**Background**

Contractors and farm co-operatives who spray small or steep fields need a battery crop sprayer that one person can carry to the field in a pickup. We sell to builders who add their own drive, battery, pump and electronics. They need the bare airframe of a six-rotor spraying drone, with its tank.

**Goals**

- Carry 16 L of spray at a loaded take-off mass of 38 kg.
- Frame with empty tank: 7 kg.
- Packed for transport, without motor units: at most 1.1 x 1.0 x 0.65 m. One person packs and unpacks it by hand, without tools or unplugging leads.
- Filling and draining without taking the tank off.
- Factory cost of the kit: at most 400 US dollars at 3,000 kits a year.

**Constraints**

- Six buyer's motor units with 30 inch propellers, each up to 147 N. Each clamps 50 to 60 mm of a 40 mm round end; its rotor axis lies 34 mm beyond that end.
- Battery: 44.4 V, 237 x 173 x 116 mm, 6 kg. The drive draws 94 A in a hover and 364 A at full thrust, for seconds.
- Flight controller on a 45 mm square of M3 holes. Pump hose: 12 mm outside.
- Landings at 3.5 g with a full tank.
- Only the landing gear may come within 40 mm of the ground.
- Electronics bay to IP64. Outdoor use with sun, rain, farm chemicals and splashing water.
- We have a machine shop, sheet-metal and welding cells and an assembly hall. Regional suppliers offer castings, forgings, extrusions, plastic and rubber parts, hollow tanks, composites, circuit boards, coatings and standard hardware.

---

**What the brief asks of the structure**

1. **Rotor circle: 814 mm radius.** On a hexagon, neighbouring rotors are as far apart as the radius is long. 814 mm leaves 52 mm between the tips of 762 mm propellers. With the motor axis 34 mm past the tube, the frame is 1,560 mm over its bare tube ends, so it has to get smaller for transport.

2. **Three load cases.**
   - Full thrust at the body's wall: 147 N x (814 - 170) mm = 95 N m for each arm.
   - Full thrust at a joint 378 mm from the centre: 147 N x 436 mm = 64 N m.
   - Landing: 38 kg x 9.81 x 3.5 / 4 = 326 N for each leg.

**Getting 1,560 mm into a pickup**

3. **Arms that fold sideways.** Pull-off arms would pack smaller, but the motor leads would have to be unplugged each time. Arms folding down would put the rotor axis 505 - 436 = 69 mm above the ground, before the motor's own radius is taken off. I fold all six the same way about vertical pivots, each into a clip on its neighbour.

4. **A fold of 112 degrees.** The folded tube's axis then passes 91 mm outside the centre of the next hinge. At 120 degrees it would pass at 42 mm and hit that hinge's nose, which stands 59 mm out. The folded frame measures about 1.00 x 0.89 m over the tube ends and 0.59 m to the canopy's top.

**A joint that locks by hand and carries 64 N m**

5. **A split barrel under a screwed sleeve.** A side latch would put the bending into a small hook. Here a half-round nose on the inner arm and a shell on the outer arm close into one 47 mm barrel. A two-part sleeve with a 6 mm pitch thread wedges them shut on an 8 degree cone. With dry silicone on thread and cone, 5 N m by hand gives 5,000 / (0.7 + 3.4) = 1,220 N of wedge force. I estimate that a hover needs 880 N. A sprung pawl clicks in the sleeve's flutes against vibration.

6. **Glass-filled nylon hinges.** Milled aluminium would be stiffer and would not creep. But 3,000 frames need 36,000 hinge halves, and the cost aim rules out that much machining. The 6 mm shoulder screw runs in brass bushes, and its nut tightens on the shoulder, so it can't pinch the lugs.

7. **Two kinds of tube.** The outer arm is bought carbon tube, 40 x 37 mm, which suits the motor clamp. The inner arm is its own 6063-T6 extrusion, 40 mm across flats, with a bead inside each flat for the hinge screws. A plain 40 mm round tube with a 1.2 mm wall has a section modulus of 1,378 mm3 and would see 69 MPa at the body's wall. This section has more metal further out.

**Six arm roots in one sealed body**

8. **A tub with a deck, not two open plates.** Two plates with the arms clamped between them are simple, but the bay would need separate walls to reach IP64. I mould one nylon body with a port for each arm, and lay a 2 mm aluminium deck over all six arms. Deck and ribbed body act as a girder: 95 N m over some 48 mm of depth is about 2 kN in the deck. Across a tongue at a bolt hole, (20 - 5.3) x 2 = 29 mm2, that is 67 MPa.

9. **Bolt sleeves.** Two M5 bolts hold each arm, at radii of 100 and 150 mm. Each passes through an 8 x 44 mm aluminium sleeve from deck to washer, which takes the preload past the hollow arm and the nylon. If the bolts took the root moment alone, each would see 95 N m / 50 mm = 1.9 kN.

10. **Sealing.** Rubber seals close the ports and foam gaskets the canopy and bottom cover. Bonded seals sit under the canopy screws, and a breather plug drains the bay.

**Sixteen litres between the legs**

11. **Tank low, battery above it.** A tank in the body's middle would take the room of the power board and the arm roots. I hang it between the legs from two brackets. The pack lies on a plate in the tank's top, with about 160 mm of height up to the drain plug for its 116 mm. The filler stands out in front, clear of the pack.

12. **A rotationally moulded HDPE tank.** At 3,000 a year its tooling costs less than a blow mould, and threaded inserts can be moulded in, so no fastener goes through the wall. The 100 mm filler opening has a three-start cap. The lowest fitting is the swivelling outlet elbow for the pump hose, 52 mm above the floor at its worst angle.

13. **Legs of 18 x 1 mm aluminium tube, leaning 20 degrees.** If the skids slide freely, the bending in the bracket is at most 326 N x 85 mm = 28 N m. Over 215 mm3 that is 129 MPa, against a yield of about 240. The cross holes lie on the neutral axis.

**364 amps and the leads**

14. **One plug, one board.** The anti-spark plug in the rear wall carries 180 A steadily and 400 A for 60 s. Two 4 AWG leads run under the deck to M6 terminals on the power board. The pump and controller outputs are fused. The motor outputs are not, because a blown fuse would stop a rotor in flight. Motor leads run inside the arms and enter the well through split rubber bungs.

**Making it**

- Body, bottom cover, hinges, sleeves, leg sockets, tees and brackets: injection moulded PA6-GF30, drafted, with side cores for ports and sockets. Bores that need a fit are reamed or drilled afterwards.
- Canopy and front panel: moulded ASA, for the sun. Caps: moulded PP, with threads shallow enough to spring off the core.
- Deck: laser-cut. Battery plate: punched. Both anodised.
- Inner arms, legs and skids: sawn and drilled in jigs.
- Seals: moulded EPDM, or die-cut foam and rubber sheet. Skid feet: moulded foam. Stowage clips: moulded unfilled PA6.
- Bought: carbon tubes, plug, terminals, elbow, vent, strainer, inserts and fasteners.

**Putting it together**

1. Melt the inserts into the body. Build each inner arm with its hinge, clip, seal and bung, push it in and dowel it with its sleeves.
2. Fit the bottom cover with the board, then the plug and leads, then the deck and arm bolts.
3. Bond and pin the outer tubes, add the sleeves and join the pivots.
4. Fit the front panel, gasket and canopy.
5. Build each landing-gear side on the bench and screw it under the body.
6. Hang the tank, then fit strainer, cap and outlet.

For service, fuses and terminal screws are reached through the deck's windows with the canopy off, and the flight controller too if it covers them. The board then comes out downward on its cover.

**Check against the brief**

- 16 L: met by the drawn volume, which reaches 16 L below the filler opening; to be confirmed by filling.
- 7 kg: missed. I estimate 7.9 kg. The tank and the inner arms weigh about 2.5 kg together, so walls a sixth thinner would save only 0.4 kg, and have yet to be checked against the landing and the 95 N m at the root. The other 0.5 kg is a question for the buyer.
- 38 kg at take-off: to be weighed. Frame, spray and battery make 7.9 + 16 + 6 = 29.9 kg, which leaves 8.1 kg for the buyer's motor units, pump and electronics.
- Packed size: met, 1.00 x 0.89 x 0.59 m against 1.1 x 1.0 x 0.65 m.
- Packing by hand, leads left connected: no step needs a tool. The leads' slack at the folds, and the room for the buyer's motors and propellers in the folded frame, are to be tested.
- Filling and draining in place: missed for want of a valve. The front filler and the sump outlet do both with the tank on, but there is no valve at the tank, so the buyer's pump and nozzles must hold the liquid back. A hose that comes off would pour farm chemicals over the user, so a hand-operated shut-off valve must go between outlet and hose. Its height has to be worked out, since the elbow has only 12 mm to spare over the 40 mm, and about 3 mm in a hard landing. The elbow swivels on an axis that leans 11 degrees. With it swung forward, a straight valve 75 mm long and 20 mm thick behind it would end 105 mm from that axis, at 67.5 - 105 x sin 11° - 10 x cos 11° = 38 mm above the floor. So I also have to work out what keeps the elbow from swinging forward without letting the hose unscrew the outlet.
- 400 dollars: not costed. Moulded hinges, the rotational tank and stock tubes serve it, but the kit has to be priced at 3,000 a year before release.
- Motor clamp, propellers, controller pattern, hose and pack size: met. The 40 mm tube has 74 mm free beyond the stowage clip for the clamp's 60 mm, and the propellers' tips pass 52 mm apart. The deck has the 45 mm square of M3 holes, and the elbow takes 12 mm hose. The plate of 174 x 245 mm, with 160 mm of height, takes the pack of 173 x 237 x 116 mm.
- 147 N a rotor: missed until the body's ribs are rounded, and then to be tested. I estimate 50 MPa at the outer hinge's knuckle. Moist nylon breaks near 100 MPa but bears only 35 to 40 without end, so full thrust is a short-time load. A hover takes 38 x 9.81 / 6 = 62 N a rotor, so full thrust needs about 880 x 147 / 62 = 2,090 N of wedge force. The sleeve gives 1,220 N, and so lifts on one side. Before release I have to work out how far the joint then opens and whether thread and pawl still hold, or give the cone more force. I expect the hinge to let the rotor rise about 10 mm and the root another 8 to 11 mm. The body's rib roots are sharp, which raises the stress there. A crack could cost an arm in flight, so they must be rounded, with a radius still to be worked out against sink marks.
- 94 A and 364 A: within the plug's rating for short bursts; heating of board and leads to be tested.
- 3.5 g landing: to be tested; the leg's hand sum has margin. So has the skid's: the foam's middle lies 92 mm beyond the leg, and 326 N x 92 mm over 215 mm3 is 139 MPa against about 240.
- 40 mm ground clearance: met when standing without the valve, 52 mm on unpressed foam; with a straight valve it is missed, at 38 mm, as long as the elbow can swing forward, and after that still to be checked. A hard landing is to be tested: with the foam pressed until the leg clamps touch the ground, about 43 mm is left, less what the legs spread and the tank sags, which I have to work out first.
- IP64, weather and chemicals: to be tested.

I haven't yet drawn the valve, what keeps the elbow from swinging forward, the rounded ribs or the thinner walls in the model that follows. I won't release it without the first three, nor above 7 kg unless the buyer accepts the weight.

design.py (build123d, millimetres) builds the pieces and their assembly, and ends with product, the parts list, where each made piece names the folder of its shop programs. Its other words: bodies: what moves as one, the first standing still; joins: how the copies of a body hold; joints: a tree, each at 0 in the pose drawn; stops: copies that meet at the end of a range; followers: pushed along until they touch; cables: drawn only; order: each copy with the way it comes from, and how far; show: about six seconds of the product at work; limbs: a latch, tab or flap that bends as part of its piece; carries: the load of its use; yearly: how many are made in a year; spec: the ratings, loads, sizes and flows of such a product; tools: tool points with their payload. Part 1 of 4:

FILE: design.py
"""Folding six-arm frame of a 16 litre crop sprayer, with its tank."""
import functools
import math

from build123d import *


# ---- Layout. The nose points to -y; arm 1 points to +x.
ARMS = 6
ARM_ANGLES = [360 / ARMS * k for k in range(ARMS)]
ARM_Z = 505
SPAN, WHEELBASE = 1560, 1628
PIVOT_R, PIVOT_OFFSET = 378, 28
FOLD = 112
DRAFT, SHUT_OFF = 0.6, 3  # on a wall, and where the halves of a mould shut on each other
SLOPE = math.tan(math.radians(DRAFT))
LEAD_IN, DRILL_POINT = 0.5, 118

# ---- Standard parts: thread size to head diameter, head height and key; nuts to flats, height of the hexagon and full height
CAP_HEAD = {3: (5.5, 3, 2.5), 4: (7, 4, 3), 5: (8.5, 5, 4)}  # ISO 4762
BUTTON_HEAD = {3: (5.7, 1.65, 2), 4: (7.6, 2.2, 2.5), 5: (9.5, 2.75, 3), 6: (10.5, 3.3, 4)}  # ISO 7380
PAN_HEAD = {2.2: (4.2, 1.8), 2.9: (5.5, 2.4), 4.2: (8, 3.5)}
LOCK_NUT = {3: (5.5, 2.4, 4), 4: (7, 3.2, 5), 5: (8, 4.7, 6.2)}  # ISO 10511
CLEARANCE = {2.2: 2.5, 2.9: 3.2, 3: 3.4, 4: 4.5, 5: 5.3}
PILOT = {2.2: 1.7, 2.9: 2.3, 3: 2.5, 4.2: 3.4}
INSERT_LENGTH = {3: 6, 4: 8}
NUT_PLAY = 0.25
WASHER_3, LARGE_WASHER_5 = (3.2, 7, 0.5), (5.3, 15, 1)  # ISO 7089 and ISO 7093: bore, outside, thickness
THICK_WASHER_4, THICK_WASHER_5 = (4.3, 12, 1.6), (5.3, 15, 2)  # DIN 7349, which bridges a slot
SPRING_WASHER_6, BONDED_SEAL_3 = (6.1, 11.8, 1.6), (3.1, 6.4, 1)  # DIN 127 B, and a steel ring with a rubber lip
SHOULDER_D, SHOULDER_LENGTH, SHOULDER_HEAD, SHOULDER_THREAD = 5.98, 50, (10, 4.5, 3), 9.5  # ISO 7379, 6 f9 with an M5 end
TANK_INSERT, INSERT_WAIST = {4: (7, 9, 7.5), 5: (9, 12, 10)}, 2.5  # blind hexagon inserts for rotational moulding: flats, length, depth of the thread
INSERT_FLANGE = {5: (13, 1)}  # across and thick: it bridges the slot in the bracket's tab, so that the screw can't draw the insert out of the wall

# ---- Centre body; heights from the arm axis
BODY_R = 170
BODY_QUARTER = [(48, 168.5), (116, 129.3), (138, 64), (BODY_R, 32)]
BODY_TOP, BODY_SKIRT, BODY_BOTTOM, LEG_SEAT = 27, -27, -48, -33
# The wall's lower edge rises into the corner between the arms, and steps down beside the side arm's socket. The ribs fall away from it toward one apex.
SKIRT_RISE, SKIRT_STEP, SKIRT_STEP_AT, KEEL_APEX = -23, -31, (0.1, 0.3, 0.8), -128
CHIN_TOP, CHIN_Y = -12, 157
BODY_WALL, WEB, RIB, BODY_FILLET = 3, 2.5, 2.4, 1.5  # the roots of the ribs are drawn sharp
WELL, WELL_WALL, WELL_TOP, WELL_WAIST = 70, 3, 4, -21
# Deck, arms and body are bolted into one girder, with the deck as its top chord and the body's ribs and walls as its bottom chord.
ARM_BOLTS, ARM_NUT_WELL, ARM_BOLT_LENGTH = (100, 150), 15.6, 55
# A sleeve round each bolt takes its preload past the hollow arm and the nylon, and dowels the arm to the body.
ARM_SLEEVE_D, ARM_SLEEVE_LENGTH, ARM_SLEEVE_PLAY, ARM_SLEEVE_TIGHT = 8, 44, 0.05, 0.05
ARM_RIB_Y, TOE_RIB_Y, CHIN_RIB_X, LEG_RIB_ANGLE = 20, 7, (0, 16.5, 33, 49.5), 20
BOSS_D, ARM_BOSS_D = 9, 20.6
SOCKET_WALL, TROUGH_PLAY, CORNER_PLAY, CABLE_STEP = 3, 0.35, 0.6, 0.7  # the arm is extruded to 0.3 across its flats
PORT_D, PORT_FROM, PORT_LEAN, PORT_LAP = 48, 162, 1.5, 0.15  # behind its cored port, each socket is a trough that the deck shuts
WELL_BOSS_D, LEG_BOSS_D = 9.6, 11
INSERT_FLOORS = {"cover": -11, "leg": -4}
CANOPY_SCREW_R = 160

# ---- Canopy: three tiers, the lower two of one curvature
CANOPY_WALL, CANOPY_CURVE, CANOPY_LEAN = 2.2, 430, 4
SKIRT_APEX, WING_APEX, CANOPY_TOP, CANOPY_EDGE, CANOPY_INNER_EDGE = 68.5, 79, 88, 1.5, 1.2
SPINE_ARCHES, SPINE_CROWN_Y = [(0, 82, 375), (36, 85, 405), (80, 84, 480)], 7  # x, apex, radius
WING, WING_LEVEL, WING_LEAN = [(38, -185), (69, -185), (135, -4), (104, 30), (79, 185), (38, 185)], 55, 20
SPINE_HALF, SPINE_LEVEL, SPINE_SWEEP, SPINE_LEAN = 62, 84, 264, 48
CANOPY_WELL_D, CANOPY_BOSS_D, CANOPY_FLOOR = 6.6, 10, 2  # a bonded seal under each screw's head shuts the floor of its well
CANOPY_GASKET, CANOPY_GAP, CANOPY_GASKET_IN, CANOPY_GASKET_W = 3, 2, 0.2, 3.2
CANOPY_RIM = BODY_TOP + CANOPY_GAP

# ---- Front panel
PANEL_W, PANEL_H, PANEL_DEPTH, PANEL_CORNER, PANEL_WALL, PANEL_Z = 94, 30, 7.5, 10, 2, 12.5
LAMP_X, LAMP_D, LAMP_DEPTH, PANEL_BOSS_WALL = 34, 12, 5, 1.6
PANEL_SCREW_X, PANEL_WELL_D, PANEL_SEAT = (-23, -17, 17, 23), 4.4, 4.5
PANEL_PAD_W, PANEL_PAD_DEPTH, PANEL_PAD_TOP, PANEL_PILOT_DEPTH = 4, 10, 16.5, 7.5

# ---- Deck, power board and bottom cover
DECK_R, DECK_T, DECK_TONGUE, DECK_END, DECK_ROUND, DECK_HOLES = 120, 2, 20, 165, 4, 45
WINDOW_OUTSIDE, WINDOW_PLAIN, WINDOW_FUSE, WINDOW_TERMINAL = [(66, -32), (84, 0), (66, 32)], [(36, 15), (36, -15)], [(30, 11.5), (30, -11.5)], [(36, 15), (36, 2), (24, 2), (24, -8)]
COVER, COVER_T, COVER_GASKET_W, COVER_GASKET_HOLE = 77, 2.5, 14, 6.8
GASKET, GASKET_GAP = 2, 1.4
COVER_STOP_D, COVER_POST_D, COVER_RIB_H, COVER_RIB_T = 6.6, 6.4, 5, 1.6
COVER_Z = BODY_BOTTOM - GASKET_GAP
BOARD, BOARD_T, BOARD_LIFT = 58, 2, 12
BOARD_HOLE_R, BOARD_HOLE_ANGLES, BOARD_HOLE_D = 56, (30, 150, 210, 330), 3.2
TERMINAL_X, TERMINAL_Y, TERMINAL_D, TERMINAL_H, TERMINAL_SPIGOT, TERMINAL_HOLE = 12, -30, 14, 7, (8.5, 2.5), 8.6
EYE_W, EYE_T, EYE_HOLE, EYE_LENGTH, EYE_BARREL, EYE_SPLAY = 14, 2, 6.4, 34, (9, 7, 13), 6  # M6 lug for 25 mm2; its barrel's outside, bore and length
LEAD_D, LEAD_X, LEAD_CREST_Y = 12, 7.5, 68  # 4 AWG in a braided sleeve
LEAD_CLIP_Y, LEAD_CLIP_Z, LEAD_CLIP_BOSS, LEAD_CLIP_PILOT = 109, 3.5, 10.5, 8
P_CLIP_W, P_CLIP_T, P_CLIP_HOLE, P_CLIP_SCREW, P_CLIP_END = 10, 1.2, 4.4, 14, 19
GLAND_THREAD, GLAND_PITCH, GLAND_LENGTH, GLAND_BOSS_D, GLAND_BOSS_H = 12, 1.5, 8, 18, 6
PUMP_PORT, PUMP_LEAD_HOLE, DRAIN_PORT, BOARD_REST = (0, -48), 8.4, (0, 40), (0, TERMINAL_Y)
PLUG_W, PLUG_H, PLUG_CORNER, PLUG_OUT, PLUG_IN, PLUG_PLAY, PLUG_Z = 38, 17, 4, 12, 20, 0.2, 14
PLUG_FLANGE, PLUG_SCREW_X, PLUG_PINS = (58, 22, 6), 24, (-8.5, 8.5)

# ---- Inner arm: a square with its corners turned off
ARM_FLATS, ARM_DIAGONAL, ARM_FLAT_WALL, ARM_CORNER_WALL = 40, 45, 1.3, 1.2
ARM_BEAD, ARM_BEAD_ROOT, ARM_BEAD_TOP = 4.5, 7.5, 5  # a bead inside each flat takes the threads
ARM_START, ARM_END = 88, 354
DECK_Z = ARM_FLATS / 2
DECK_TOP = DECK_Z + DECK_T
ARM_NUT_SEAT = ARM_SLEEVE_LENGTH - DECK_Z  # flush with the sleeve's end, so that the bolt clamps deck, sleeve and washer metal to metal
HINGE_SCREWS = (311, 342)
SEAL_D, SEAL_T = 54, 4.2
SEAL_COLLAR_D, SEAL_COLLAR, SEAL_GRIP, SEAL_CORNER_GRIP = 48.7, 4, 0.55, 0.25  # the collar tapers as the port does, and is squeezed 17 % on the flats and 25 % on the corners
BUNG_T, BUNG_GRIP, BUNG_FLANGE, BUNG_FLANGE_T, BUNG_SLIT = 6, 0.5, -1, 2, 1
BUNG_LEAD_Y, BUNG_LEADS = 9, ((7, 4.3), (0, 4.3), (-6.5, 3))  # height and bore: two 12 AWG leads and a signal lead, which pass beside the sleeves

# ---- Fold joint; x from the pivot along the straight arm
TUBE_D, TUBE_BORE, TUBE_START = 40, 37, 7  # the tube end takes a 40 mm motor clamp
TUBE_END = SPAN / 2 - PIVOT_R
HINGE_MOUTH, HINGE_WALL, HINGE_LIP, HINGE_BACK = -78, 2.8, 0.7, -8.5
SOCKET_PLAY, LAND_PLAY, LAND_W = 0.3, 0.05, 8  # the arm bears on a land under each pair of screws, and the socket's walls bow to suit it
HINGE_BOSS_D, HINGE_BOSS_TOP, HINGE_LIP_W, HINGE_SEAT, CABLE_WAY = 10, 23.5, 2.5, 28, 32
HINGE_RIM, HINGE_WELL_D = 1, 6.4  # each screw's head lies in a ring
BARREL_R, BARREL_END, SPLIT_Y, SEAT_R, NOSE_TIP_ROUND = 23.5, 59, -7, 20.1, 4
# Nose and shell meet along their whole length, and the sleeve's wedge shuts them into one barrel, which carries the bending by its form.
# Thread and 8 degree cone run on dry silicone (friction 0.15) and take 0.7 and 3.4 N mm for each newton on the cone, so 5 N m gives 1220 N all round;
# it needs 880 N to stay seated in a hover. The sleeve has 1.5 mm of travel in hand, which takes up 0.2 mm a side.
CONE_START, CONE_END_R = 51, 22.4
PITCH, THREAD_DEPTH, THREAD_ROOT, THREAD_CREST = 6, 1.8, 3.6, 1.4
THREAD_SUNK, THREAD_PLAY, NOSE_SPREAD, SHELL_SPREAD = 0.8, 0.3, 115, 80
NOSE_THREAD, SHELL_THREAD = range(26, 39, PITCH), range(20, 51, PITCH)  # where each turn would cross the top
SHELL_RUN_OUT = 60  # the last turn is so many degrees shorter
LUG_TOP, LUG_R, LUG_BACK, LUG_FLOOR, LUG_RIM, LUG_RIB = 26.5, 10, -24, 23.2, 2.4, 2
LUG_APEX, LUG_RIB_ENDS, LUG_BRACE = (-22, 0), ((0, -PIVOT_OFFSET), (8, -6), (8, 10)), ((-23, -35), (-11, -14))
CHEEK_Y, CHEEK_POCKET_X, CHEEK_POCKET_W, CHEEK_WEB, CHEEK_ROWS, LUG_LOW_FLOOR = -36, (-20.6, -16.2, -11.8), 2.8, 2, 3, 20.5
POST_X, POST_Y, POST_W, POST_GAP, POST_SEAT = -2, 32, 13, 17, 22.4
POST_ROOT, POST_POCKET_X, POST_POCKET_W, POST_POCKET_END, SWIVEL_HOLE, SWIVEL_WELL = 17, 2.7, 3.4, 26.5, 3.1, 6.2
BUSH_D, BUSH_BORE, BUSH_LENGTH, BUSH_FLANGE, BUSH_RIM, BUSH_TIGHT, BUSH_LEAD = 8, 6.05, 4.3, 11, 0.6, 0.08, 0.3  # the bushes' inner ends are the thrust faces
KNUCKLE_R, KNUCKLE_BORE, LUG_BOSS_D = 7, 6.1, 14
# At full thrust the knuckle takes 30 of the joint's 64 N m, 830 N at each end. It stands on a web with a flange at each end,
# which leads that force straight into the ring: 50 MPa in the blend at their root, and 16 MPa in a hover.
KNUCKLE_FOOT = [(-6.6, -26.5), (6.4, -30), (7.8, -25), (14, -18), (14, 0), (-2.5, 0), (-2.5, -12)]
KNUCKLE_FLANGE, KNUCKLE_FRONT, KNUCKLE_BLEND, KNUCKLE_POCKET_Y = 4.2, 9.2, 4.5, -21.8
PIVOT_PLAY, KNUCKLE_PLAY = 0.05, 0.2
BUSH_SEAT = SHOULDER_LENGTH / 2 - PIVOT_PLAY - BUSH_RIM
KNUCKLE_H = BUSH_SEAT - BUSH_LENGTH - KNUCKLE_PLAY
RING_START, SHELL_START, SHELL_SEAT_END, SPIGOT_END, SPIGOT_BORE, GLUE_GAP = -3, 5.5, 30, 22, 32.3, 0.08
PIN_X, PIN_D, PIN_HOLE, PIN_LENGTH, PIN_SUNK = 15, 3, 3.1, 6, 0.2  # spring pins, driven to the floor of blind holes
PIN_BOSS_D, PIN_BOSS_FLOOR = 6, 1.2
PIN_FOOT = TUBE_D / 2 - PIN_SUNK - PIN_LENGTH

# ---- Lock sleeve; x from its mouth
SLEEVE_AT, SLEEVE_LOCKED, SLEEVE_FREE = 47, 13, 62
SLEEVE_R, SLEEVE_BORE_R, SLEEVE_LENGTH, SLEEVE_END_ROUND, SLEEVE_END_WALL, SLEEVE_PLAY = 30, 25.7, 58, 8, 3.5, 0.25
SLEEVE_THREAD, WEDGE = range(3, 34, PITCH), (43, 47)
# Over its last third of a turn the sleeve clicks over a pawl on the shell. The leaf gives 0.6 mm with 7 N (0.8 % of strain),
# and holds 0.35 N m against the 0.17 N m with which the thread would run back if vibration took all its friction.
FLUTES, FLUTE_R, FLUTE_LENGTH, FLUTE_FLOOR, FLUTE_FLANK, MOUTH_RELIEF = 24, 26.5, 6, 0.6, 35, 2.7  # in the mouth of the upper half
PAWL_X, PAWL_ROOT, PAWL_BACK, PAWL_T, PAWL_TAPER, PAWL_GAP = (12.4, 16.7), -8, 22.1, 1.7, 0.7, 0.9
PAWL_ANGLE, PAWL_R, PAWL_TIP, PAWL_TOOTH = 168.75, 26.3, 0.5, 2.1
EAR_FROM, EAR_TO, EAR_OUT, EAR_T, EAR_CUT = 3, 47, 37.5, 4.4, 3
EAR_SCREWS, EAR_SCREW_Y, EAR_SEAT, EAR_BOSS_D, EAR_BOSS_H = (10, 40), 33.3, 3.8, 6.4, 9.5

# ---- Stowage clip; x from its swivel
CLIP_T, CLIP_ROOT_H, CLIP_NECK, CLIP_WEB, CLIP_BORE = 10, 16.45, 32, 2.4, 3.2
CLIP_BOSS_D, CLIP_BOSS_H = 7, 0.5  # the swivel's bolt draws the posts onto these two faces
JAW_R, JAW_OUT_R, JAW_BARB, JAW_TIP, JAW_FLARE = 19.9, 28.2, 1.2, 14, 20.5
PAD_T, PAD_W = 2.6, 12
CLIP_RIB, WAFFLE_X, WAFFLE_Y, JAW_RIBS = 2, (14.5, 23.5, 32.5, 41.5), 5.2, (95, 120, 145)
JAW_BACK = [(JAW_TIP, JAW_OUT_R - 3.2), (3, JAW_OUT_R), (-8, JAW_OUT_R), (-18, JAW_OUT_R - 3)]  # from the jaw's centre
CLIP_STOWED, CLIP_FORWARD = 181, -2

# ---- Landing gear
LEG_D, LEG_WALL, LEG_LEAN, LEG_Y = 18, 1, 20, 66
TRACK, SKID_LENGTH = 542, 448
FOAM_D, FOAM_LENGTH, FOAM_END, FOAM_ROUND, FOAM_GRIP = 42, 148, 8, 3, 2.5
SKID_Z = FOAM_D / 2
LEG_RUN = (ARM_Z + LEG_SEAT - SKID_Z) / math.cos(math.radians(LEG_LEAN))
LEG_TOP_X = TRACK / 2 - LEG_RUN * math.sin(math.radians(LEG_LEAN))
LEG_LENGTH = 460
COLLAR_R, SLIT = 12.5, 2
FOOT_FROM, FOOT_TO, FOOT_W, FOOT_T, FOOT_CORNER, FOOT_GUSSET, FOOT_GUSSET_T = -28, 16, 56, 4, 6, 40, 3
FOOT_SCREW_X, FOOT_SCREW_Y = (-22, 0), 21
FOOT_SCREWS = [(x, y) for x in FOOT_SCREW_X for y in (-FOOT_SCREW_Y, FOOT_SCREW_Y)]
FOOT_DEPTH, FOOT_EAR, FOOT_EAR_T, FOOT_EAR_R, FOOT_PINCH, FOOT_PINCH_OUT = 62, (30, 60), 5, 4.5, (37, 51), 16.5
# The clamps take the play out; the load, 185 N a leg at full thrust, passes through a bolt at each socket and a spring pin at each bracket.
FOOT_BOLT, FOOT_TRAP, BRACKET_PIN_Z, BRACKET_PIN_D, BRACKET_PIN_LENGTH = 19, 2, -14, 4, 24
BOLT_SEAT = COLLAR_R + 0.2
TEE_LENGTH, TEE_HEIGHT, TEE_GAP, TEE_EAR_T = 44, 40, 1, 4
TEE_SCREW_X, TEE_SCREW_Y, TEE_EAR_R, TEE_WEB_FROM, TEE_WEB_T, TEE_WELL, TEE_BLEND = 15.8, 32, 5, 5, 2.5, 3, 3
BRACKET_Z, BRACKET_H, RAIL_W, RAIL_WALL, RAIL_SLIT = 254, 28, 13, 2.6, 4.8
RAIL_POCKETS, RAIL_POCKET_LENGTH, RAIL_SLIT_END, RAIL_PINCH_Y, RAIL_PINCH_Z = (-27, -9, 9, 27), 15.6, 22, 48, -18
RAIL_HOLES, RAIL_HOLE_D, BRACKET_PLAY, BRACKET_LEAD = RAIL_POCKETS[::3], 3, 0.1, 1
# Each tab is a channel with rounded roots. A front tab takes 255 N in a loaded landing at 3.5 g, which is 50 MPa at the worst spot, and 14 MPa in a hover.
TAB_Y, TAB_W, TAB_DEPTH, TAB_T, TAB_WALL, TAB_ROUND, TAB_SLOPE, TAB_END, TAB_SCREW_X = 46, 23, 12.5, 4, 3, 1.5, 28, 155, 163
TAB_SLOT_W, TAB_SLOT_LENGTH = 6.5, 10  # the tank's inserts may lie 2 mm off across the frame and 0.7 along it, 1.2 % of their pitch

# ---- Tank; heights from the floor. Its mould opens along the two necks, so every wall that faces aft leans further than they do.
TANK_WALL, TANK_ROUND, TANK_HOLLOW_ROUND, TANK_RIM_ROUND = 3, 8, 6, 5
TANK_TOP, TANK_BELT_TOP, TANK_BELT_BOTTOM, TANK_SUMP = 310, 236, 192, 110  # the sump's height leaves 50 mm under the outlet's elbow
TANK_X, TANK_TOP_X, TANK_REAR, SUMP_HALF = 178, 147, 180, 36
NECK_Y, NECK_Z, SEAT_TILT = -242, 304, 11
NOSE_Y, NOSE_R, NOSE_ROUND, NOSE_BOTTOM, NOSE_ROOT_ROUND = -241, 76, 6, 206, 3
FLANK = ((69, -241), (TANK_X, -96))
REAR_CORNER = ((TANK_X, 112), (88, TANK_REAR))
BROW, NAPE = ((-158, TANK_TOP), (-246, 284)), ((-168, 319), (-138, 302))
REAR_SLOPE = ((108, TANK_TOP), (TANK_REAR, 290))
HOPPER_LIP, HOPPER_KNEE, HULL_FRONT = (-246, 206), (76, -172, 147), (-256, 240)
CHIN, SHOULDER = ((-314, 263), (-259, 221)), ((103, -196, 287), (112, -160, TANK_TOP), (*FLANK[1], 274))
TRAY_HALF, TRAY_FROM, TRAY_TO, TRAY_FLOOR, TRAY_LEAN = 92, -115, 140, 275, 20
NOTCH_X, NOTCH_Y, NOTCH_W, NOTCH_FLOOR = 125, 6, 30, 299
GUTTER_W, GUTTER_FROM, GUTTER_DROP = 40, 124, 2  # drains the tray through its rear rim
TRAY_PADS, TRAY_PAD_D, TRAY_PAD_LEAN = [(x, y) for x in (-60, 60) for y in (-88, 114)], 16, 55  # they carry the plate's corners, and leave room for the straps under it
LEDGE_Z, LEDGE_X, LEDGE_FROM, LEDGE_TO, LEDGE_ROUND, LEDGE_LEAN = BRACKET_Z - TAB_DEPTH, 151.5, 31, 84, 3, SEAT_TILT + 1
INSERT_ROOT, INSERT_COAT = 1.2, 2.9  # the flare at the root of each insert's boss, and the wall round it
SHOULDER_NUTS = [(x, y) for x in (-132, 132) for y in (-26, 38)]
TICKS, TICK_END, TICK_W, TICK_DEPTH = ((203, 28), (221, 18), (235, 18), (249, 18), (265, 28)), 81, 2, 0.5
DIMPLE_X, DIMPLE_ROWS, DIMPLE_D, DIMPLE_DEPTH = 35, (26, 42, 58), 4, 0.5  # down the chin

# ---- Filler and outlet; z from the face of the tank. Each neck ends in a lip that is turned inward, and the seal lies on that.
NECK_R, NECK_H, NECK_HOLE, NECK_LEAN, NECK_ROOT, NECK_ROUND = 64, 31, 100, 1, 4.5, 4.5
# All four threads are moulded, and follow the necks' taper. The tank shrinks free of its own, and the caps spring off their cores.
# Each neck cools on a sizing plug, which holds it to 0.15 mm a side; the threads then overlap by 0.8 mm a side.
NECK_THREAD_DEPTH, CAP_THREAD_DEPTH, CAP_THREAD_PLAY, CAP_THREAD_ANGLE, CAP_THREAD_CREST, CAP_THREAD_SLACK = 1.05, 0.92, 0.12, 40, 1.2, 0.05
CAP_LEAD, CAP_THREAD_Z, CAP_THREAD_TURNS, CAP_STARTS = 12, 19.5, 0.25, 3  # three starts of a quarter turn
CAP_RIM, CAP_WALL, CAP_R, CAP_EDGE, CAP_TURN = 15, 3, 69.5, 2, 45
CAP_GRIPS, CAP_GRIP_R, CAP_GRIP_DEPTH = 10, 30, 2.2
CAP_DISC_R, CAP_DISC_H, CAP_BAND_R, CAP_BAND_H, CAP_RIBS, CAP_RIB_W = 37, 3, 62, 1.5, 4, 4
CAP_SEAL_T, CAP_SEAL_GAP, CAP_SEAL_BORE, CAP_SEAL_D = 3, 2, 110, 130  # closed-cell polyethylene foam, which 3 N m on the cap squeezes
VENT_HOLE, VENT_D = 6, 14
TETHER_RING_FOOT, TETHER_RING_TOP, TETHER_RING_PLAY, TETHER_RING_WALL = 3.3, 11.5, 0.15, 1.6
NECK_BARBS, NECK_BARB_OUT, NECK_BARB_H, NECK_BARB_ARC = 4, 0.6, 2.4, 6  # the ring snaps under them
TETHER_R, TETHER_ANGLE, TETHER_POST_D = 68.5, -17, 7
TETHER_EYE_R, TETHER_TAB_W, TETHER_TAB_T, TETHER_HOLE = 72, 10, 4, 3
STRAINER_D, STRAINER_RIM, STRAINER_RIM_T, STRAINER_DEPTH, STRAINER_HANDLE_W = 99, 108, 1.5, 60, 8
SUMP_NECK_R, SUMP_NECK_H, OUTLET_HOLE = 22, 20, 28
OUTLET_RIM, OUTLET_R, OUTLET_T, OUTLET_GRIPS, OUTLET_GRIP_R, OUTLET_GRIP_DEPTH, OUTLET_HOLE_D = 4, 26, 3, 12, 6, 0.8, 16.8
OUTLET_PITCH, OUTLET_THREAD_Z, OUTLET_THREAD_TURNS = 4, 12, 1.25
OUTLET_SEAL_T, OUTLET_SEAL_GAP, OUTLET_SEAL_BORE, OUTLET_SEAL_D = 3, 2.3, 28, 46
# A G3/8 push-in elbow grips the pump's 12 mm tube and leads it aft, some 70 mm over the floor. It swivels, so the tube can't turn the cap.
ELBOW_TUBE, ELBOW_THREAD, ELBOW_PITCH, ELBOW_LENGTH, ELBOW_HEX, ELBOW_NUT = 12, 16.66, 1.337, 8, (20, 6), (22, 5)
ELBOW_D, ELBOW_AXIS, ELBOW_REACH, ELBOW_COLLAR, ELBOW_DEPTH, ELBOW_BORE = 21, 18, 30, 3, 23, 8.4

# ---- Battery plate
PLATE_W, PLATE_FROM, PLATE_TO, PLATE_T, PLATE_CUT, PLATE_REAR_CUT = 174, -111, 134, 2, 19, 5
PLATE_FOOT_D, PLATE_FOOT_H = 16, 4  # a pressed foot at each end of the centre line, with the head of a screw sunk in it
SCREW_SLOT_W, SCREW_SLOT_LENGTH = CLEARANCE[4], 7  # its sides bear on the tank's insert, which may lie 1.5 mm off along the plate, 1.2 % of their pitch
PLATE_Z = TRAY_FLOOR + PLATE_FOOT_H
PLATE_SCREWS = [(0, -95), (0, 110)]
VENT_SLOT_W, VENT_SLOT_FROM, VENT_SLOT_RUN, VENT_SLOT_PITCH, VENT_SLOTS = 5, (16, -82), (36, 27), 15, 11
STRAP_SLOT_W, STRAP_SLOT_LENGTH, STRAP_SLOT_X, STRAP_SLOT_Y = 3, 26, (-78, -68, 0, 68, 78), (-50, 12, 74)


# ---- Shapes that the pieces share
def tan(degrees):
    return math.tan(math.radians(degrees))


def polar(radius, degrees):
    return radius * math.cos(math.radians(degrees)), radius * math.sin(math.radians(degrees))


def inset(points, by):
    """A counter-clockwise polygon with each side moved inward."""
    moved = []
    for a, b, c in zip(points[-1:] + points[:-1], points, points[1:] + points[:1]):
        m, n = (Vector(p[1] - q[1], q[0] - p[0]).normalized() for p, q in ((a, b), (b, c)))
        corner = Vector(b) + (m + n) * (by / (1 + m.dot(n)))
        moved.append((corner.X, corner.Y))
    return moved


def hexagon(apothem):
    return [polar(apothem / math.cos(math.radians(30)), 30 + angle) for angle in ARM_ANGLES]


def oblong(x0, x1, y0, y1):
    return [(x0, y0), (x1, y0), (x1, y1), (x0, y1)]


def frustum(points, z0, z1, lean=DRAFT, level=None, plane=Plane.XY):
    """A polygon drawn from z0 to z1. It has its size at level (z0 if left out) and narrows toward z1."""
    level, way = z0 if level is None else level, math.copysign(1, z1 - z0)
    foot, head = ([plane.from_local_coords((*p, z)) for p in inset(points, (z - level) * way * tan(lean))] for z in (z0, z1))
    flanks = [[foot[k - 1], foot[k], head[k], head[k - 1]] for k in range(len(points))]
    return Solid(Shell([Face(Wire.make_polygon(corners)) for corners in (foot[::-1], head, *flanks)]))


def peg(d, z0, z1, at=(0, 0), lean=DRAFT, plane=Plane.XY):
    """A boss or core pin from z0, where it is d across, to z1."""
    foot = Plane(plane.from_local_coords((*at, z0)), x_dir=plane.x_dir, z_dir=plane.z_dir * math.copysign(1, z1 - z0))
    if not lean:
        return Solid.make_cylinder(d / 2, abs(z1 - z0), foot)
    return Solid.make_cone(d / 2, d / 2 - abs(z1 - z0) * tan(lean), abs(z1 - z0), foot)


def rib(a, b, z0, z1, root=RIB):
    """A drafted wall from a to b, root thick at z0."""
    a, b = Vector(a), Vector(b)
    side = (b - a).normalized().rotate(Axis.Z, 90) * root / 2
    return frustum([(p.X, p.Y) for p in (a - side, b - side, b + side, a + side)], z0, z1, 0.5)


def nut_trap(size, z0, z1, at=(0, 0), plane=Plane.XY):
    """A hexagon pocket for a lock nut, from its floor at z0 out to z1."""
    return frustum([(x + at[0], y + at[1]) for x, y in hexagon((LOCK_NUT[size][0] + NUT_PLAY) / 2)], z0, z1, -DRAFT, plane=plane)


def block(x0, x1, y0, y1, z0, z1):
    return Solid.make_box(abs(x1 - x0), abs(y1 - y0), abs(z1 - z0), Plane((min(x0, x1), min(y0, y1), min(z0, z1))))


def arm_bar(x0, x1, grow, lean=0, sides=0, corners=None):
    """The inner arm's section, grown all round, along x. lean narrows it toward x1; sides drafts its two upright flats."""
    half, edge = ARM_FLATS / 2 + grow, (ARM_FLATS / 2 + grow) * (1 - tan(sides))
    square = [(-edge, -half), (edge, -half), (half, 0), (edge, half), (-edge, half), (-half, 0)] if sides else oblong(-half, half, -half, half)
    barrel = peg(ARM_DIAGONAL + 2 * (grow if corners is None else corners), x0, x1, lean=lean, plane=Plane.YZ)
    return (frustum(square, x0, x1, lean, plane=Plane.YZ) & barrel).solid()


def turned(profile, axis=Axis.Z, arc=360):
    """A profile of (radius, height) about z, or of (x, radius) about x."""
    with BuildPart() as part:
        with BuildSketch(Plane.XZ if axis == Axis.Z else Plane.XY):
            Polygon(*profile, align=None)
        revolve(axis=axis, revolution_arc=arc)
    return part.part


def helix_ridge(root_r, crest_r, spread, pitch, root, crest, lean=0):
    """Part of a right-handed thread about z, spread degrees to each side of where it crosses the x axis. lean narrows it toward +z."""
    rise = pitch * spread / 360
    root_r, crest_r = (r + rise * tan(lean) for r in (root_r, crest_r))
    path = Edge.make_helix(pitch, 2 * rise, root_r, angle=-lean)
    section = Face(Wire.make_polygon([(root_r, 0, -root / 2), (crest_r, 0, -crest / 2), (crest_r, 0, crest / 2), (root_r, 0, root / 2)]))
    return Pos(0, 0, -rise) * Rot(0, 0, -spread) * Solid.sweep(section, Wire([path]), is_frenet=True)


def ridge(root_r, crest_r, middle, spread):
    """Part of one turn of the lock thread about x, crossing x = 0 at the angle middle (from +y toward +z)."""
    return Plane.YZ.location * Rot(0, 0, middle) * helix_ridge(root_r, crest_r, spread, PITCH, THREAD_ROOT, THREAD_CREST)


def creases(part):
    """The edges at which two faces of a solid meet at an angle."""
    normals = {}
    for face in part.faces():
        for edge in face.edges():
            normals.setdefault(edge, []).append(face.normal_at(edge @ 0.5))
    return [edge for edge, pair in normals.items() if len(pair) == 2 and pair[0].get_angle(pair[1]) > 12]


BODY_HALF = [(x, -y) for x, y in BODY_QUARTER] + BODY_QUARTER[::-1]
BODY_OUTLINE = BODY_HALF + [(-x, y) for x, y in BODY_HALF[::-1]]
BODY_INSIDE = inset(BODY_OUTLINE, BODY_WALL + BODY_TOP * SLOPE)
BODY_FRONT, BODY_INSIDE_R = BODY_QUARTER[0][1], BODY_R - BODY_WALL - BODY_TOP * SLOPE
WELL_BOSSES = hexagon(WELL)
BOARD_HOLES = [polar(BOARD_HOLE_R, angle) for angle in BOARD_HOLE_ANGLES]
TERMINALS = [(-TERMINAL_X, TERMINAL_Y), (TERMINAL_X, TERMINAL_Y)]
LEAD_CLIP_SCREWS = [(side * (LEAD_X + P_CLIP_SCREW), LEAD_CLIP_Y) for side in (-1, 1)]
PLUG_SEAT = BODY_INSIDE[len(BODY_HALF) - 1][1] + (PLUG_Z - WEB / 2) * SLOPE


def insert_hole(size, mouth, floor, at):
    """The seat of a heat-set insert, and the core hole that runs on behind it."""
    seat = mouth + math.copysign(INSERT_LENGTH[size] + 0.5, floor - mouth)
    return [peg(size + 1, mouth, seat, at, 0), peg(size + 0.6, seat, floor, at, 0.5)]


# ---- Centre body
def arm_trough_core():
    """The trough that an arm lies in, open upward, and the cable way on into the well."""
    half = ARM_FLATS / 2 - CABLE_STEP
    way = arm_bar(WELL - WELL_WALL, ARM_START, -CABLE_STEP, sides=DRAFT) + frustum(oblong(WELL - WELL_WALL, WELL + WELL_WALL, -half, half), 0, BODY_TOP + 1, -DRAFT)
    seat = Pos(0, 0, TROUGH_PLAY) * arm_bar(ARM_START, BODY_R, TROUGH_PLAY, sides=DRAFT, corners=CORNER_PLAY) + peg(PORT_D + 1, PORT_FROM, BODY_R, lean=0, plane=Plane.YZ)
    return (seat + way) & frustum(BODY_INSIDE, BODY_TOP + 1, BODY_BOTTOM, level=WEB / 2)


def body_keel():
    """A pyramid that stands on its apex, and has the wall's lower edge in its flanks."""
    chin, port, waist, side = (Vector(*corner, BODY_SKIRT) for corner in BODY_QUARTER)
    along = lambda share, z: Vector(*tuple(waist + (side - waist) * share)[:2], z)
    quarter = [chin, port, along(0, SKIRT_RISE), *map(along, SKIRT_STEP_AT, (SKIRT_RISE, SKIRT_STEP, SKIRT_STEP)), side]
    half = [Vector(p.X, -p.Y, p.Z) for p in quarter] + quarter[::-1]
    apex = Vector(0, 0, KEEL_APEX)
    rim = [apex + (p - apex) * ((2 * BODY_TOP - KEEL_APEX) / (p.Z - KEEL_APEX)) for p in half + [Vector(-p.X, p.Y, p.Z) for p in half[::-1]]]
    return Solid(Shell([Face(Wire.make_polygon(corners)) for corners in (rim, *[(apex, rim[k], rim[k - 1]) for k in range(len(rim))])]))


def body_quarter():
    """The rear right quarter of the body, with half of the trough for arm 1 and all of that for arm 2."""
    corner, sockets = block(0, BODY_R + 5, 0, BODY_R + 5, BODY_BOTTOM - 5, BODY_TOP + 5), ARM_ANGLES[:2]
    at_each_socket = lambda shapes: [Rot(0, 0, angle) * shape for angle in sockets for shape in shapes]
    leg_bosses, well_bosses = [(LEG_TOP_X + x, LEG_Y + y) for x, y in FOOT_SCREWS], WELL_BOSSES[:2]
    beside_arm = lambda r, side: Vector(r, side * ARM_RIB_Y).rotate(Axis.Z, sockets[1])
    inner, outer = (beside_arm(r, 1) for r in ARM_BOLTS)
    chin_ribs = [((-1, p.Y), p) for p in (inner, outer)] + [((x, inner.Y if x < inner.X - RIB else outer.Y), (x, CHIN_Y - LEAD_IN)) for x in CHIN_RIB_X]
    chin_ties = [((x, CHIN_Y - RIB), (x, BODY_R)) for x in CHIN_RIB_X]
    chin = [(BODY_R + 2, CHIN_TOP), (BODY_FRONT, CHIN_TOP), (CHIN_Y, BODY_SKIRT), (CHIN_Y - LEAD_IN / 2, BODY_BOTTOM), (BODY_R + 2, BODY_BOTTOM)]
    near, far, near_out, far_out = leg_bosses
    leg_ribs = [((near[0], ARM_RIB_Y), far), ((near_out[0], ARM_RIB_Y), far_out), (near, near_out), (far, far_out), (well_bosses[0], near), (near_out, BODY_QUARTER[2]),
                (far, beside_arm(Vector(far).dot(Vector(polar(1, sockets[1]))), -1)), (far_out, Vector(far_out) + Vector(polar(FOOT_W, LEG_RIB_ANGLE)))]
    tub = block(0, BODY_R, -BODY_R, BODY_R, BODY_BOTTOM, 0) & (
        arm_bar(ARM_START - SOCKET_WALL, BODY_R - BODY_WALL / 2, SOCKET_WALL, sides=DRAFT) + arm_bar(WELL, ARM_START, SOCKET_WALL - CABLE_STEP, sides=DRAFT)
        + peg(PORT_D + 2 * SOCKET_WALL, PORT_FROM - SOCKET_WALL, BODY_R - BODY_WALL / 2, lean=0, plane=Plane.YZ))
    with BuildPart() as envelope:
        add(frustum(BODY_OUTLINE, BODY_TOP, BODY_BOTTOM) & body_keel())
        add(frustum(chin, -BODY_R, BODY_R, 0, plane=Plane.YZ), mode=Mode.SUBTRACT)
        add(corner, mode=Mode.INTERSECT)
    with BuildPart() as rooms:
        add([frustum(BODY_INSIDE, WEB / 2, BODY_TOP + BODY_WALL, -DRAFT), frustum(BODY_INSIDE, -WEB / 2, BODY_BOTTOM - BODY_WALL, -0.5)])
        fillet(rooms.edges(), BODY_FILLET)
    with BuildPart() as quarter:
        # Wall, web and the tubs under the troughs
        add(envelope.part)
        add(rooms.part, mode=Mode.SUBTRACT)
        add(at_each_socket([tub]))
        # Ribs and bosses, cut off by the wall and the bevels
        add(at_each_socket([rib((WELL, y), (BODY_R + 2, y), 0, BODY_BOTTOM) for y in (-ARM_RIB_Y, 0, ARM_RIB_Y)]
                           + [rib((ARM_BOLTS[1], y), (BODY_R + 2, y), 0, BODY_BOTTOM) for y in (-TOE_RIB_Y, TOE_RIB_Y)]
                           + [rib((r, -ARM_RIB_Y), (r, ARM_RIB_Y), 0, BODY_BOTTOM) for r in ARM_BOLTS] + [peg(ARM_BOSS_D, 0, BODY_BOTTOM, (r, 0)) for r in ARM_BOLTS])
            + [rib(a, b, 0, z) for ribs, z in ((chin_ribs, BODY_BOTTOM), (chin_ties, CHIN_TOP), (leg_ribs, LEG_SEAT)) for a, b in ribs]
            + [peg(LEG_BOSS_D, 0, LEG_SEAT, at) for at in leg_bosses])
        add(envelope.part, mode=Mode.INTERSECT)
        # The well. Its outside is drafted from the web, its inside from under the cable ways.
        inside = frustum(hexagon(WELL), BODY_BOTTOM, WELL_TOP, 0)
        add([frustum(hexagon(WELL + WELL_WALL / 2), 0, z, 0.5) for z in (WELL_TOP, BODY_BOTTOM)])
        add([frustum(hexagon(WELL - WELL_WALL / 2), WELL_WAIST, z, -0.5) for z in (WELL_TOP + 1, BODY_BOTTOM - 1)], mode=Mode.SUBTRACT)
        add([half for at in well_bosses for z in (WELL_TOP, BODY_BOTTOM) for half in (peg(WELL_BOSS_D, 0, z, at) - inside, peg(WELL_BOSS_D, WELL_WAIST, z, at) & inside)])
        # Troughs with the cored holes for the sleeves and the wells for washer, nut and socket spanner, and the holes for the inserts
        add(at_each_socket([arm_trough_core(), *[peg(d, -ARM_NUT_SEAT, z, (r, 0), -DRAFT) for r in ARM_BOLTS for d, z in ((ARM_SLEEVE_D - LEAD_IN, 0), (ARM_NUT_WELL, BODY_BOTTOM - 1))]])
            + [pin for at in well_bosses for pin in insert_hole(3, BODY_BOTTOM, INSERT_FLOORS["cover"], at) + [peg(WELL_BOSS_D - 2 * RIB, WELL_TOP, INSERT_FLOORS["cover"] + WEB, at)]]
            + [pin for at in leg_bosses for pin in insert_hole(4, LEG_SEAT, INSERT_FLOORS["leg"], at)], mode=Mode.SUBTRACT)
        add(corner, mode=Mode.INTERSECT)
    return quarter.part


def plug_section(grow, z0, z1):
    """The battery plug's case, grown all round."""
    with BuildPart() as case:
        with BuildSketch(Plane.XY.offset(z0)):
            RectangleRounded(PLUG_W + 2 * grow, PLUG_H + 2 * grow, PLUG_CORNER + grow)
        extrude(amount=z1 - z0)
    return case.part


def plug_window(out):
    """The window for the battery plug in the rear wall, and its way out."""
    return Pos(0, PLUG_SEAT, PLUG_Z) * Rot(-90, 0, 0) * plug_section(PLUG_PLAY, -1, out)


def port_core(angle):
    """The port of one arm. A side core along the nearest of the body's axes forms it, so one side of a slanted port flares under the seal's flange."""
    tip, length = Plane((BODY_INSIDE_R - PORT_LAP, 0, 0), x_dir=(0, 1, 0), z_dir=(1, 0, -SLOPE)), BODY_WALL + 2 * PORT_LAP
    flare, mouth = length * tan(round(angle / 90) * 90 - angle) / 2, PORT_D / 2 + length * tan(PORT_LEAN)
    if not flare:
        return Rot(0, 0, angle) * peg(PORT_D, 0, length, lean=-PORT_LEAN, plane=tip)
    with BuildPart() as core:
        with BuildSketch(tip):
            Circle(PORT_D / 2)
        with BuildSketch(tip.offset(length)):
            with Locations((flare, 0)):
                Ellipse(mouth + abs(flare), mouth + abs(flare) / 3)
        loft(ruled=True)
    return Rot(0, 0, angle) * core.part


def wall_pins():
    """The pilot holes of the front panel's screws, and the holes for the plug's screws."""
    return ([peg(PILOT[2.2], 1, -PANEL_PILOT_DEPTH, (x, PANEL_Z), 0, Plane.XZ.offset(BODY_FRONT)) for x in PANEL_SCREW_X],
            [peg(CLEARANCE[3], -1, BODY_WALL + LEAD_IN, (x, PLUG_Z), 0, Plane.XZ.offset(-BODY_FRONT)) for x in (-PLUG_SCREW_X, PLUG_SCREW_X)])


def body_blank():
    """The body as moulded."""
    with BuildPart() as body:
        add(body_quarter())
        mirror(about=Plane.YZ)
        mirror(about=Plane.XZ)
        add([frustum(oblong(x - PANEL_PAD_W / 2, x + PANEL_PAD_W / 2, BODY_WALL / 2 - BODY_FRONT, PANEL_PAD_DEPTH - BODY_FRONT), 0, PANEL_PAD_TOP) for x in PANEL_SCREW_X])
        # A saddle for the battery leads' clips, with a blind boss at each end
        add([rib(*LEAD_CLIP_SCREWS, 0, LEAD_CLIP_Z), *[peg(BOSS_D, 0, z, at) for at in LEAD_CLIP_SCREWS for z in (LEAD_CLIP_Z, LEAD_CLIP_Z - LEAD_CLIP_BOSS)]])
        add([peg(PILOT[4.2], LEAD_CLIP_Z, LEAD_CLIP_Z - LEAD_CLIP_PILOT, at) for at in LEAD_CLIP_SCREWS], mode=Mode.SUBTRACT)
        # What the side cores form
        add([plug_window(2 * BODY_WALL), *map(port_core, ARM_ANGLES), *[pin for pins in wall_pins() for pin in pins]], mode=Mode.SUBTRACT)
    return body.part


def make_body():
    """The seats of the arms' sleeves are reamed."""
    with BuildPart() as body:
        add(body_blank())
        add([peg(ARM_SLEEVE_D - ARM_SLEEVE_TIGHT, -ARM_NUT_SEAT, 0, polar(r, angle), 0) for r in ARM_BOLTS for angle in ARM_ANGLES], mode=Mode.SUBTRACT)
    return body.part


def dome(apex, wall):
    return Pos(0, 0, apex - CANOPY_CURVE) * Rot(90, 0, 0) * Solid.make_sphere(CANOPY_CURVE - wall)


def arch(x, apex, radius, wall):
    """A section along the canopy's spine, closed below the rim."""
    reach = BODY_R + 12
    front, crown, rear = ((x, SPINE_CROWN_Y + y, apex - radius + math.sqrt((radius - wall) ** 2 - y ** 2)) for y in (-reach, 0, reach))
    return Wire([Edge.make_three_point_arc(front, crown, rear), *Wire.make_polygon([rear, (*rear[:2], 0), (*front[:2], 0), front], close=False).edges()])

@functools.cache
def canopy_form(wall=0.0):
    """The right half of the canopy as a solid, wall smaller all round; the rooms reach below its rim."""
    low, radius = CANOPY_RIM - 12, CANOPY_INNER_EDGE if wall else CANOPY_EDGE
    flank = SPINE_SWEEP - wall / math.cos(math.radians(SPINE_LEAN)) + (SPINE_LEVEL - low) * tan(SPINE_LEAN)
    beside_spine = lambda edge: edge.center().X > SPINE_HALF + 20 and edge.center().Z > low + 1
    with BuildPart() as wing:
        add(frustum(inset(WING, wall / math.cos(math.radians(WING_LEAN))), low, CANOPY_TOP, WING_LEAN, WING_LEVEL) & dome(WING_APEX, wall))
        fillet(wing.edges().filter_by(beside_spine), radius)
    with BuildPart() as spine:
        add(Solid.make_loft([arch(*section, wall) for section in SPINE_ARCHES]) & Rot(0, 0, 180) * peg(2 * flank, low, CANOPY_TOP, (SPINE_SWEEP - SPINE_HALF, 0), SPINE_LEAN))
        fillet([edge for edge in spine.edges() if edge.center().X > SPINE_HALF / 2 and edge.center().Z > WING_APEX - wall], 2 * radius)
    with BuildPart() as form:
        add([block(0, BODY_R + 5, -BODY_R - 4, BODY_R + 4, low, CANOPY_TOP) & dome(SKIRT_APEX, wall), wing.part])
        if not wall:
            fillet(form.edges(Select.NEW).filter_by(beside_spine), radius)
        add(spine.part)
        add(frustum(inset(BODY_OUTLINE, wall), CANOPY_RIM - bool(wall), CANOPY_TOP, CANOPY_LEAN, CANOPY_RIM), mode=Mode.INTERSECT)
        sides = [face for face in form.faces().filter_by(GeomType.PLANE) if abs(face.normal_at().get_angle(Vector(0, 0, 1)) - 90 + CANOPY_LEAN) < 0.1]
        fillet([edge for face in sides for edge in face.edges() if edge.center().Z > CANOPY_RIM + 0.1 and edge.center().X > 0.1], radius)
    return form.part


def make_canopy():
    screws = [polar(CANOPY_SCREW_R, angle) for angle in (*ARM_ANGLES[:2], ARM_ANGLES[-1])]
    with BuildPart() as canopy:
        add(canopy_form())
        add(canopy_form(CANOPY_WALL), mode=Mode.SUBTRACT)
        add([peg(CANOPY_BOSS_D, CANOPY_RIM, SKIRT_APEX, at, -1) & canopy_form(CANOPY_WALL / 2) for at in screws])
        add([peg(CANOPY_BOSS_D, CANOPY_RIM, DECK_TOP, at, 1) for at in screws])
        add([peg(CANOPY_WELL_D, DECK_TOP + CANOPY_FLOOR, SKIRT_APEX, at, -1) for at in screws], mode=Mode.SUBTRACT)
        with Locations(*[(*at, DECK_TOP + CANOPY_FLOOR) for at in screws]):
            Hole(CLEARANCE[3] / 2, CANOPY_FLOOR + 1)
        mirror(about=Plane.YZ)
    return canopy.part


CANOPY_GASKET_EDGES = [inset(BODY_OUTLINE, CANOPY_GASKET_IN + by) for by in (0, CANOPY_GASKET_W)]


def make_canopy_gasket():
    with BuildPart() as gasket:
        with BuildSketch():
            Polygon(*CANOPY_GASKET_EDGES[0], align=None)
            Polygon(*CANOPY_GASKET_EDGES[1], align=None, mode=Mode.SUBTRACT)
        extrude(amount=CANOPY_GASKET)
    return gasket.part


def make_front_panel():
    lamps, screws = [(-LAMP_X, 0), (LAMP_X, 0)], [(x, 0) for x in PANEL_SCREW_X]
    with BuildPart() as panel:
        with BuildSketch():
            RectangleRounded(PANEL_W, PANEL_H, PANEL_CORNER)
        extrude(amount=PANEL_DEPTH, taper=3)
        fillet(panel.edges().group_by(Axis.Z)[-1], PANEL_WALL)
        with BuildSketch():
            RectangleRounded(PANEL_W - 2 * PANEL_WALL, PANEL_H - 2 * PANEL_WALL, PANEL_CORNER - PANEL_WALL)
        extrude(amount=PANEL_DEPTH - PANEL_WALL, taper=3, mode=Mode.SUBTRACT)
        add([peg(LAMP_D + 2 * PANEL_BOSS_WALL, PANEL_DEPTH - 1, PANEL_DEPTH - LAMP_DEPTH - PANEL_BOSS_WALL, at, 1) for at in lamps])
        add([peg(PANEL_WELL_D + 2 * PANEL_BOSS_WALL, PANEL_DEPTH - 1, 0, at, 1) for at in screws])
        fillet(panel.edges().filter_by_position(Axis.Z, PANEL_DEPTH - PANEL_WALL - 0.1, PANEL_DEPTH - PANEL_WALL + 0.1), PANEL_WALL / 2)
        add([peg(LAMP_D, PANEL_DEPTH, PANEL_DEPTH - LAMP_DEPTH, at, 1) for at in lamps], mode=Mode.SUBTRACT)
        add([peg(d, z, PANEL_DEPTH, at, -1) for at in screws for d, z in ((CLEARANCE[2.2], 0), (PANEL_WELL_D, PANEL_SEAT))], mode=Mode.SUBTRACT)
    return panel.part


def at_arm(points, angle):
    return [tuple(Vector(p).rotate(Axis.Z, angle))[:2] for p in points]


DECK_NECK = DECK_R - DECK_TONGUE / 2 * tan(30)
DECK_OUTLINE = [p for angle in ARM_ANGLES for p in at_arm(oblong(DECK_NECK, DECK_END, -DECK_TONGUE / 2, DECK_TONGUE / 2), angle)]
WINDOW_INSIDES = [WINDOW_FUSE, WINDOW_PLAIN, WINDOW_PLAIN, WINDOW_FUSE, [(x, -y) for x, y in WINDOW_TERMINAL[::-1]], WINDOW_TERMINAL]
DECK_WINDOWS = [at_arm(inside + WINDOW_OUTSIDE, angle) for inside, angle in zip(WINDOW_INSIDES, ARM_ANGLES)]
DECK_ARM_HOLES = [*[(r, CLEARANCE[5]) for r in ARM_BOLTS], (CANOPY_SCREW_R, CLEARANCE[3])]


def make_deck():
    """The top chord of the body: a ring with a tongue on each arm, and a hub for the flight controller."""
    with BuildPart() as deck:
        with BuildSketch() as plan:
            Polygon(*DECK_OUTLINE, align=None)
            for window in DECK_WINDOWS:
                Polygon(*window, align=None, mode=Mode.SUBTRACT)
            fillet(plan.vertices(), DECK_ROUND)
            for r, d in DECK_ARM_HOLES:
                with PolarLocations(r, ARMS):
                    Circle(d / 2, mode=Mode.SUBTRACT)
            with GridLocations(DECK_HOLES, DECK_HOLES, 2, 2):  # the 45 mm square pattern of a flight controller
                Circle(CLEARANCE[3] / 2, mode=Mode.SUBTRACT)
        extrude(amount=DECK_T)
    return deck.part


COVER_PORTS = [(PUMP_PORT, -COVER_T, GLAND_BOSS_H), (DRAIN_PORT, -GLAND_LENGTH, 0)]


def make_bottom_cover():
    """The drain's boss stands outside, so that the floor runs flush into it. A fifth post backs the board under its terminals."""
    with BuildPart() as cover:
        add(frustum(hexagon(COVER), 0, -COVER_T, 2))
        add([peg(COVER_STOP_D, 0, GASKET_GAP, at) for at in WELL_BOSSES])
        add([peg(COVER_POST_D, 0, BOARD_LIFT, at) for at in (*BOARD_HOLES, BOARD_REST)])
        add([peg(GLAND_BOSS_D, 0, GLAND_BOSS_H, PUMP_PORT, 1), peg(GLAND_BOSS_D, 0, -GLAND_LENGTH, DRAIN_PORT, 1)])
        add([rib(at, end, 0, COVER_RIB_H, COVER_RIB_T) for at, end in zip(BOARD_HOLES[:2], BOARD_HOLES[2:])])
        add([peg(CLEARANCE[3], -COVER_T, GASKET_GAP, at, 0) for at in WELL_BOSSES], mode=Mode.SUBTRACT)
        add([peg(PILOT[2.9], BOARD_LIFT, COVER_RIB_T, at, 0) for at in (*BOARD_HOLES, BOARD_REST)], mode=Mode.SUBTRACT)
        add([peg(GLAND_THREAD, z0, z1, at, 0) for at, z0, z1 in COVER_PORTS], mode=Mode.SUBTRACT)
    return cover.part


def make_cover_gasket():
    with BuildPart() as gasket:
        with BuildSketch():
            Polygon(*hexagon(COVER), align=None)
            Polygon(*hexagon(COVER - COVER_GASKET_W), align=None, mode=Mode.SUBTRACT)
            with Locations(*WELL_BOSSES):
                Circle(COVER_GASKET_HOLE / 2, mode=Mode.SUBTRACT)
        extrude(amount=GASKET)
    return gasket.part


def make_power_board():
    with BuildPart() as board:
        with BuildSketch():
            Polygon(*hexagon(BOARD), align=None)
            with Locations(*BOARD_HOLES):
                Circle(BOARD_HOLE_D / 2, mode=Mode.SUBTRACT)
            with Locations(*TERMINALS):
                Circle(TERMINAL_HOLE / 2, mode=Mode.SUBTRACT)
            with Locations(PUMP_PORT):
                Circle(PUMP_LEAD_HOLE / 2, mode=Mode.SUBTRACT)
        extrude(amount=BOARD_T)
    return board.part


# ---- Arms
def arm_bore(x0, x1, grow=0):
    """The room inside the inner arm, between its four beads, grown all round."""
    skin, top = ARM_FLATS / 2 - ARM_FLAT_WALL + grow, ARM_FLATS / 2 - ARM_BEAD + grow
    root, crest = (width / 2 - grow / 2 for width in (ARM_BEAD_ROOT, ARM_BEAD_TOP))
    bead = frustum([(top, -crest), (skin, -root), (skin, root), (top, crest)], x0, x1, 0, plane=Plane.YZ)
    return arm_bar(x0, x1, grow - ARM_FLAT_WALL, corners=grow - ARM_CORNER_WALL) - [Rot(turn, 0, 0) * bead for turn in (0, 90, 180, 270)]


def make_inner_arm():
    with BuildPart() as arm:
        add(arm_bar(ARM_START, ARM_END, 0))
        add(arm_bore(ARM_START, ARM_END), mode=Mode.SUBTRACT)
        add([peg(ARM_SLEEVE_D + ARM_SLEEVE_PLAY, -ARM_FLATS, ARM_FLATS, (r, 0), 0) for r in ARM_BOLTS] + [peg(3, 0, ARM_FLATS, (CANOPY_SCREW_R, 0), 0)], mode=Mode.SUBTRACT)
        add([peg(3, -ARM_FLATS, ARM_FLATS, (r, 0), 0, plane) for r in HINGE_SCREWS for plane in (Plane.XY, Plane.XZ)], mode=Mode.SUBTRACT)
    return arm.part


def make_root_seal():
    with BuildPart() as seal:
        Cylinder(SEAL_D / 2, SEAL_T, align=(Align.CENTER, Align.CENTER, Align.MIN))
        fillet(seal.edges().sort_by(Axis.Z)[-1], SEAL_D / 2 - SEAL_COLLAR_D / 2)
        add(peg(SEAL_COLLAR_D, 0, -SEAL_COLLAR, lean=PORT_LEAN))
        chamfer(seal.edges().sort_by(Axis.Z)[0], LEAD_IN)
        add(Plane.YZ.location.inverse() * arm_bar(-SEAL_COLLAR, SEAL_T, -SEAL_GRIP, corners=-SEAL_CORNER_GRIP), mode=Mode.SUBTRACT)
    return seal.part


def make_arm_bung():
    """A split grommet in the arm's inner end, which comes out into the well. The motor's leads are laid in through its slit, and the arm squeezes the slit shut."""
    with BuildPart() as bung:
        add([arm_bore(0, BUNG_T, BUNG_GRIP), arm_bar(-BUNG_FLANGE_T, 0, BUNG_FLANGE)])
        add([peg(d, -BUNG_FLANGE_T, BUNG_T, (BUNG_LEAD_Y, z), 0, Plane.YZ) for z, d in BUNG_LEADS], mode=Mode.SUBTRACT)
        add(block(-BUNG_FLANGE_T, BUNG_T, BUNG_LEAD_Y - BUNG_SLIT / 2, BUNG_LEAD_Y + BUNG_SLIT / 2, BUNG_LEADS[-1][0], ARM_FLATS), mode=Mode.SUBTRACT)
    return bung.part


def barrel(start):
    return turned([(start, 0), (start, BARREL_R), (CONE_START, BARREL_R), (BARREL_END, CONE_END_R), (BARREL_END, 0)], Axis.X)


LUG_PLAN = [(LUG_BACK, CHEEK_Y), (-4, -PIVOT_OFFSET - LUG_R + 1), (7, -PIVOT_OFFSET - 6), (LUG_R - 0.4, -PIVOT_OFFSET + 2), (LUG_R - 0.4, 17), (POST_X + POST_W / 2, 24),
            (POST_X + POST_W / 2, POST_Y), (POST_X - POST_W / 2, POST_Y), (POST_X - POST_W / 2, 17), (LUG_BACK, 4)]
NEAR_SIDE, FAR_SIDE = Plane.XZ, Plane((0, 0, 0), x_dir=(1, 0, 0), z_dir=(0, 1, 0))


def hinge_socket_core():
    """The room in the inner hinge for the arm's end, and the cable way behind it."""
    end = ARM_END - PIVOT_R
    socket, tight = (arm_bar(end - HINGE_SEAT, end, play) + arm_bar(end - HINGE_SEAT, HINGE_MOUTH - 1, play, -DRAFT) for play in (SOCKET_PLAY, LAND_PLAY))
    socket -= [Rot(turn, 0, 0) * frustum(oblong(-LAND_W / 2, LAND_W / 2, ARM_FLATS / 4, ARM_FLATS), end, HINGE_MOUTH, 1, plane=Plane.YZ) - tight for turn in (0, 90, 180, 270)]
    return socket + arm_bar(HINGE_MOUTH + 2, HINGE_MOUTH - 1, LAND_PLAY, -25) + arm_bar(end, HINGE_BACK - HINGE_WALL, -1, DRAFT) + peg(CABLE_WAY, end, HINGE_BACK + LEAD_IN, plane=Plane.YZ)


def channel_core():
    """The channel that the outer tube swings into, open toward the pivot's side."""
    flare = SEAT_R + 2 * PIVOT_OFFSET * SLOPE
    with BuildPart() as core:
        with BuildSketch(Plane.YZ.offset(HINGE_BACK)):
            Circle(SEAT_R)
            Polygon((-2 * PIVOT_OFFSET, -flare), (0, -SEAT_R), (0, SEAT_R), (-2 * PIVOT_OFFSET, flare), align=None)
        extrude(amount=BARREL_END - HINGE_BACK + 1)
    return core.part


def post_gap_core():
    """The gap between the two posts, in which the clip swivels."""
    return frustum(oblong(HINGE_BACK - 1, LUG_R + 1, -POST_GAP, POST_GAP), 2 * POST_Y, 0, level=POST_Y, plane=FAR_SIDE)
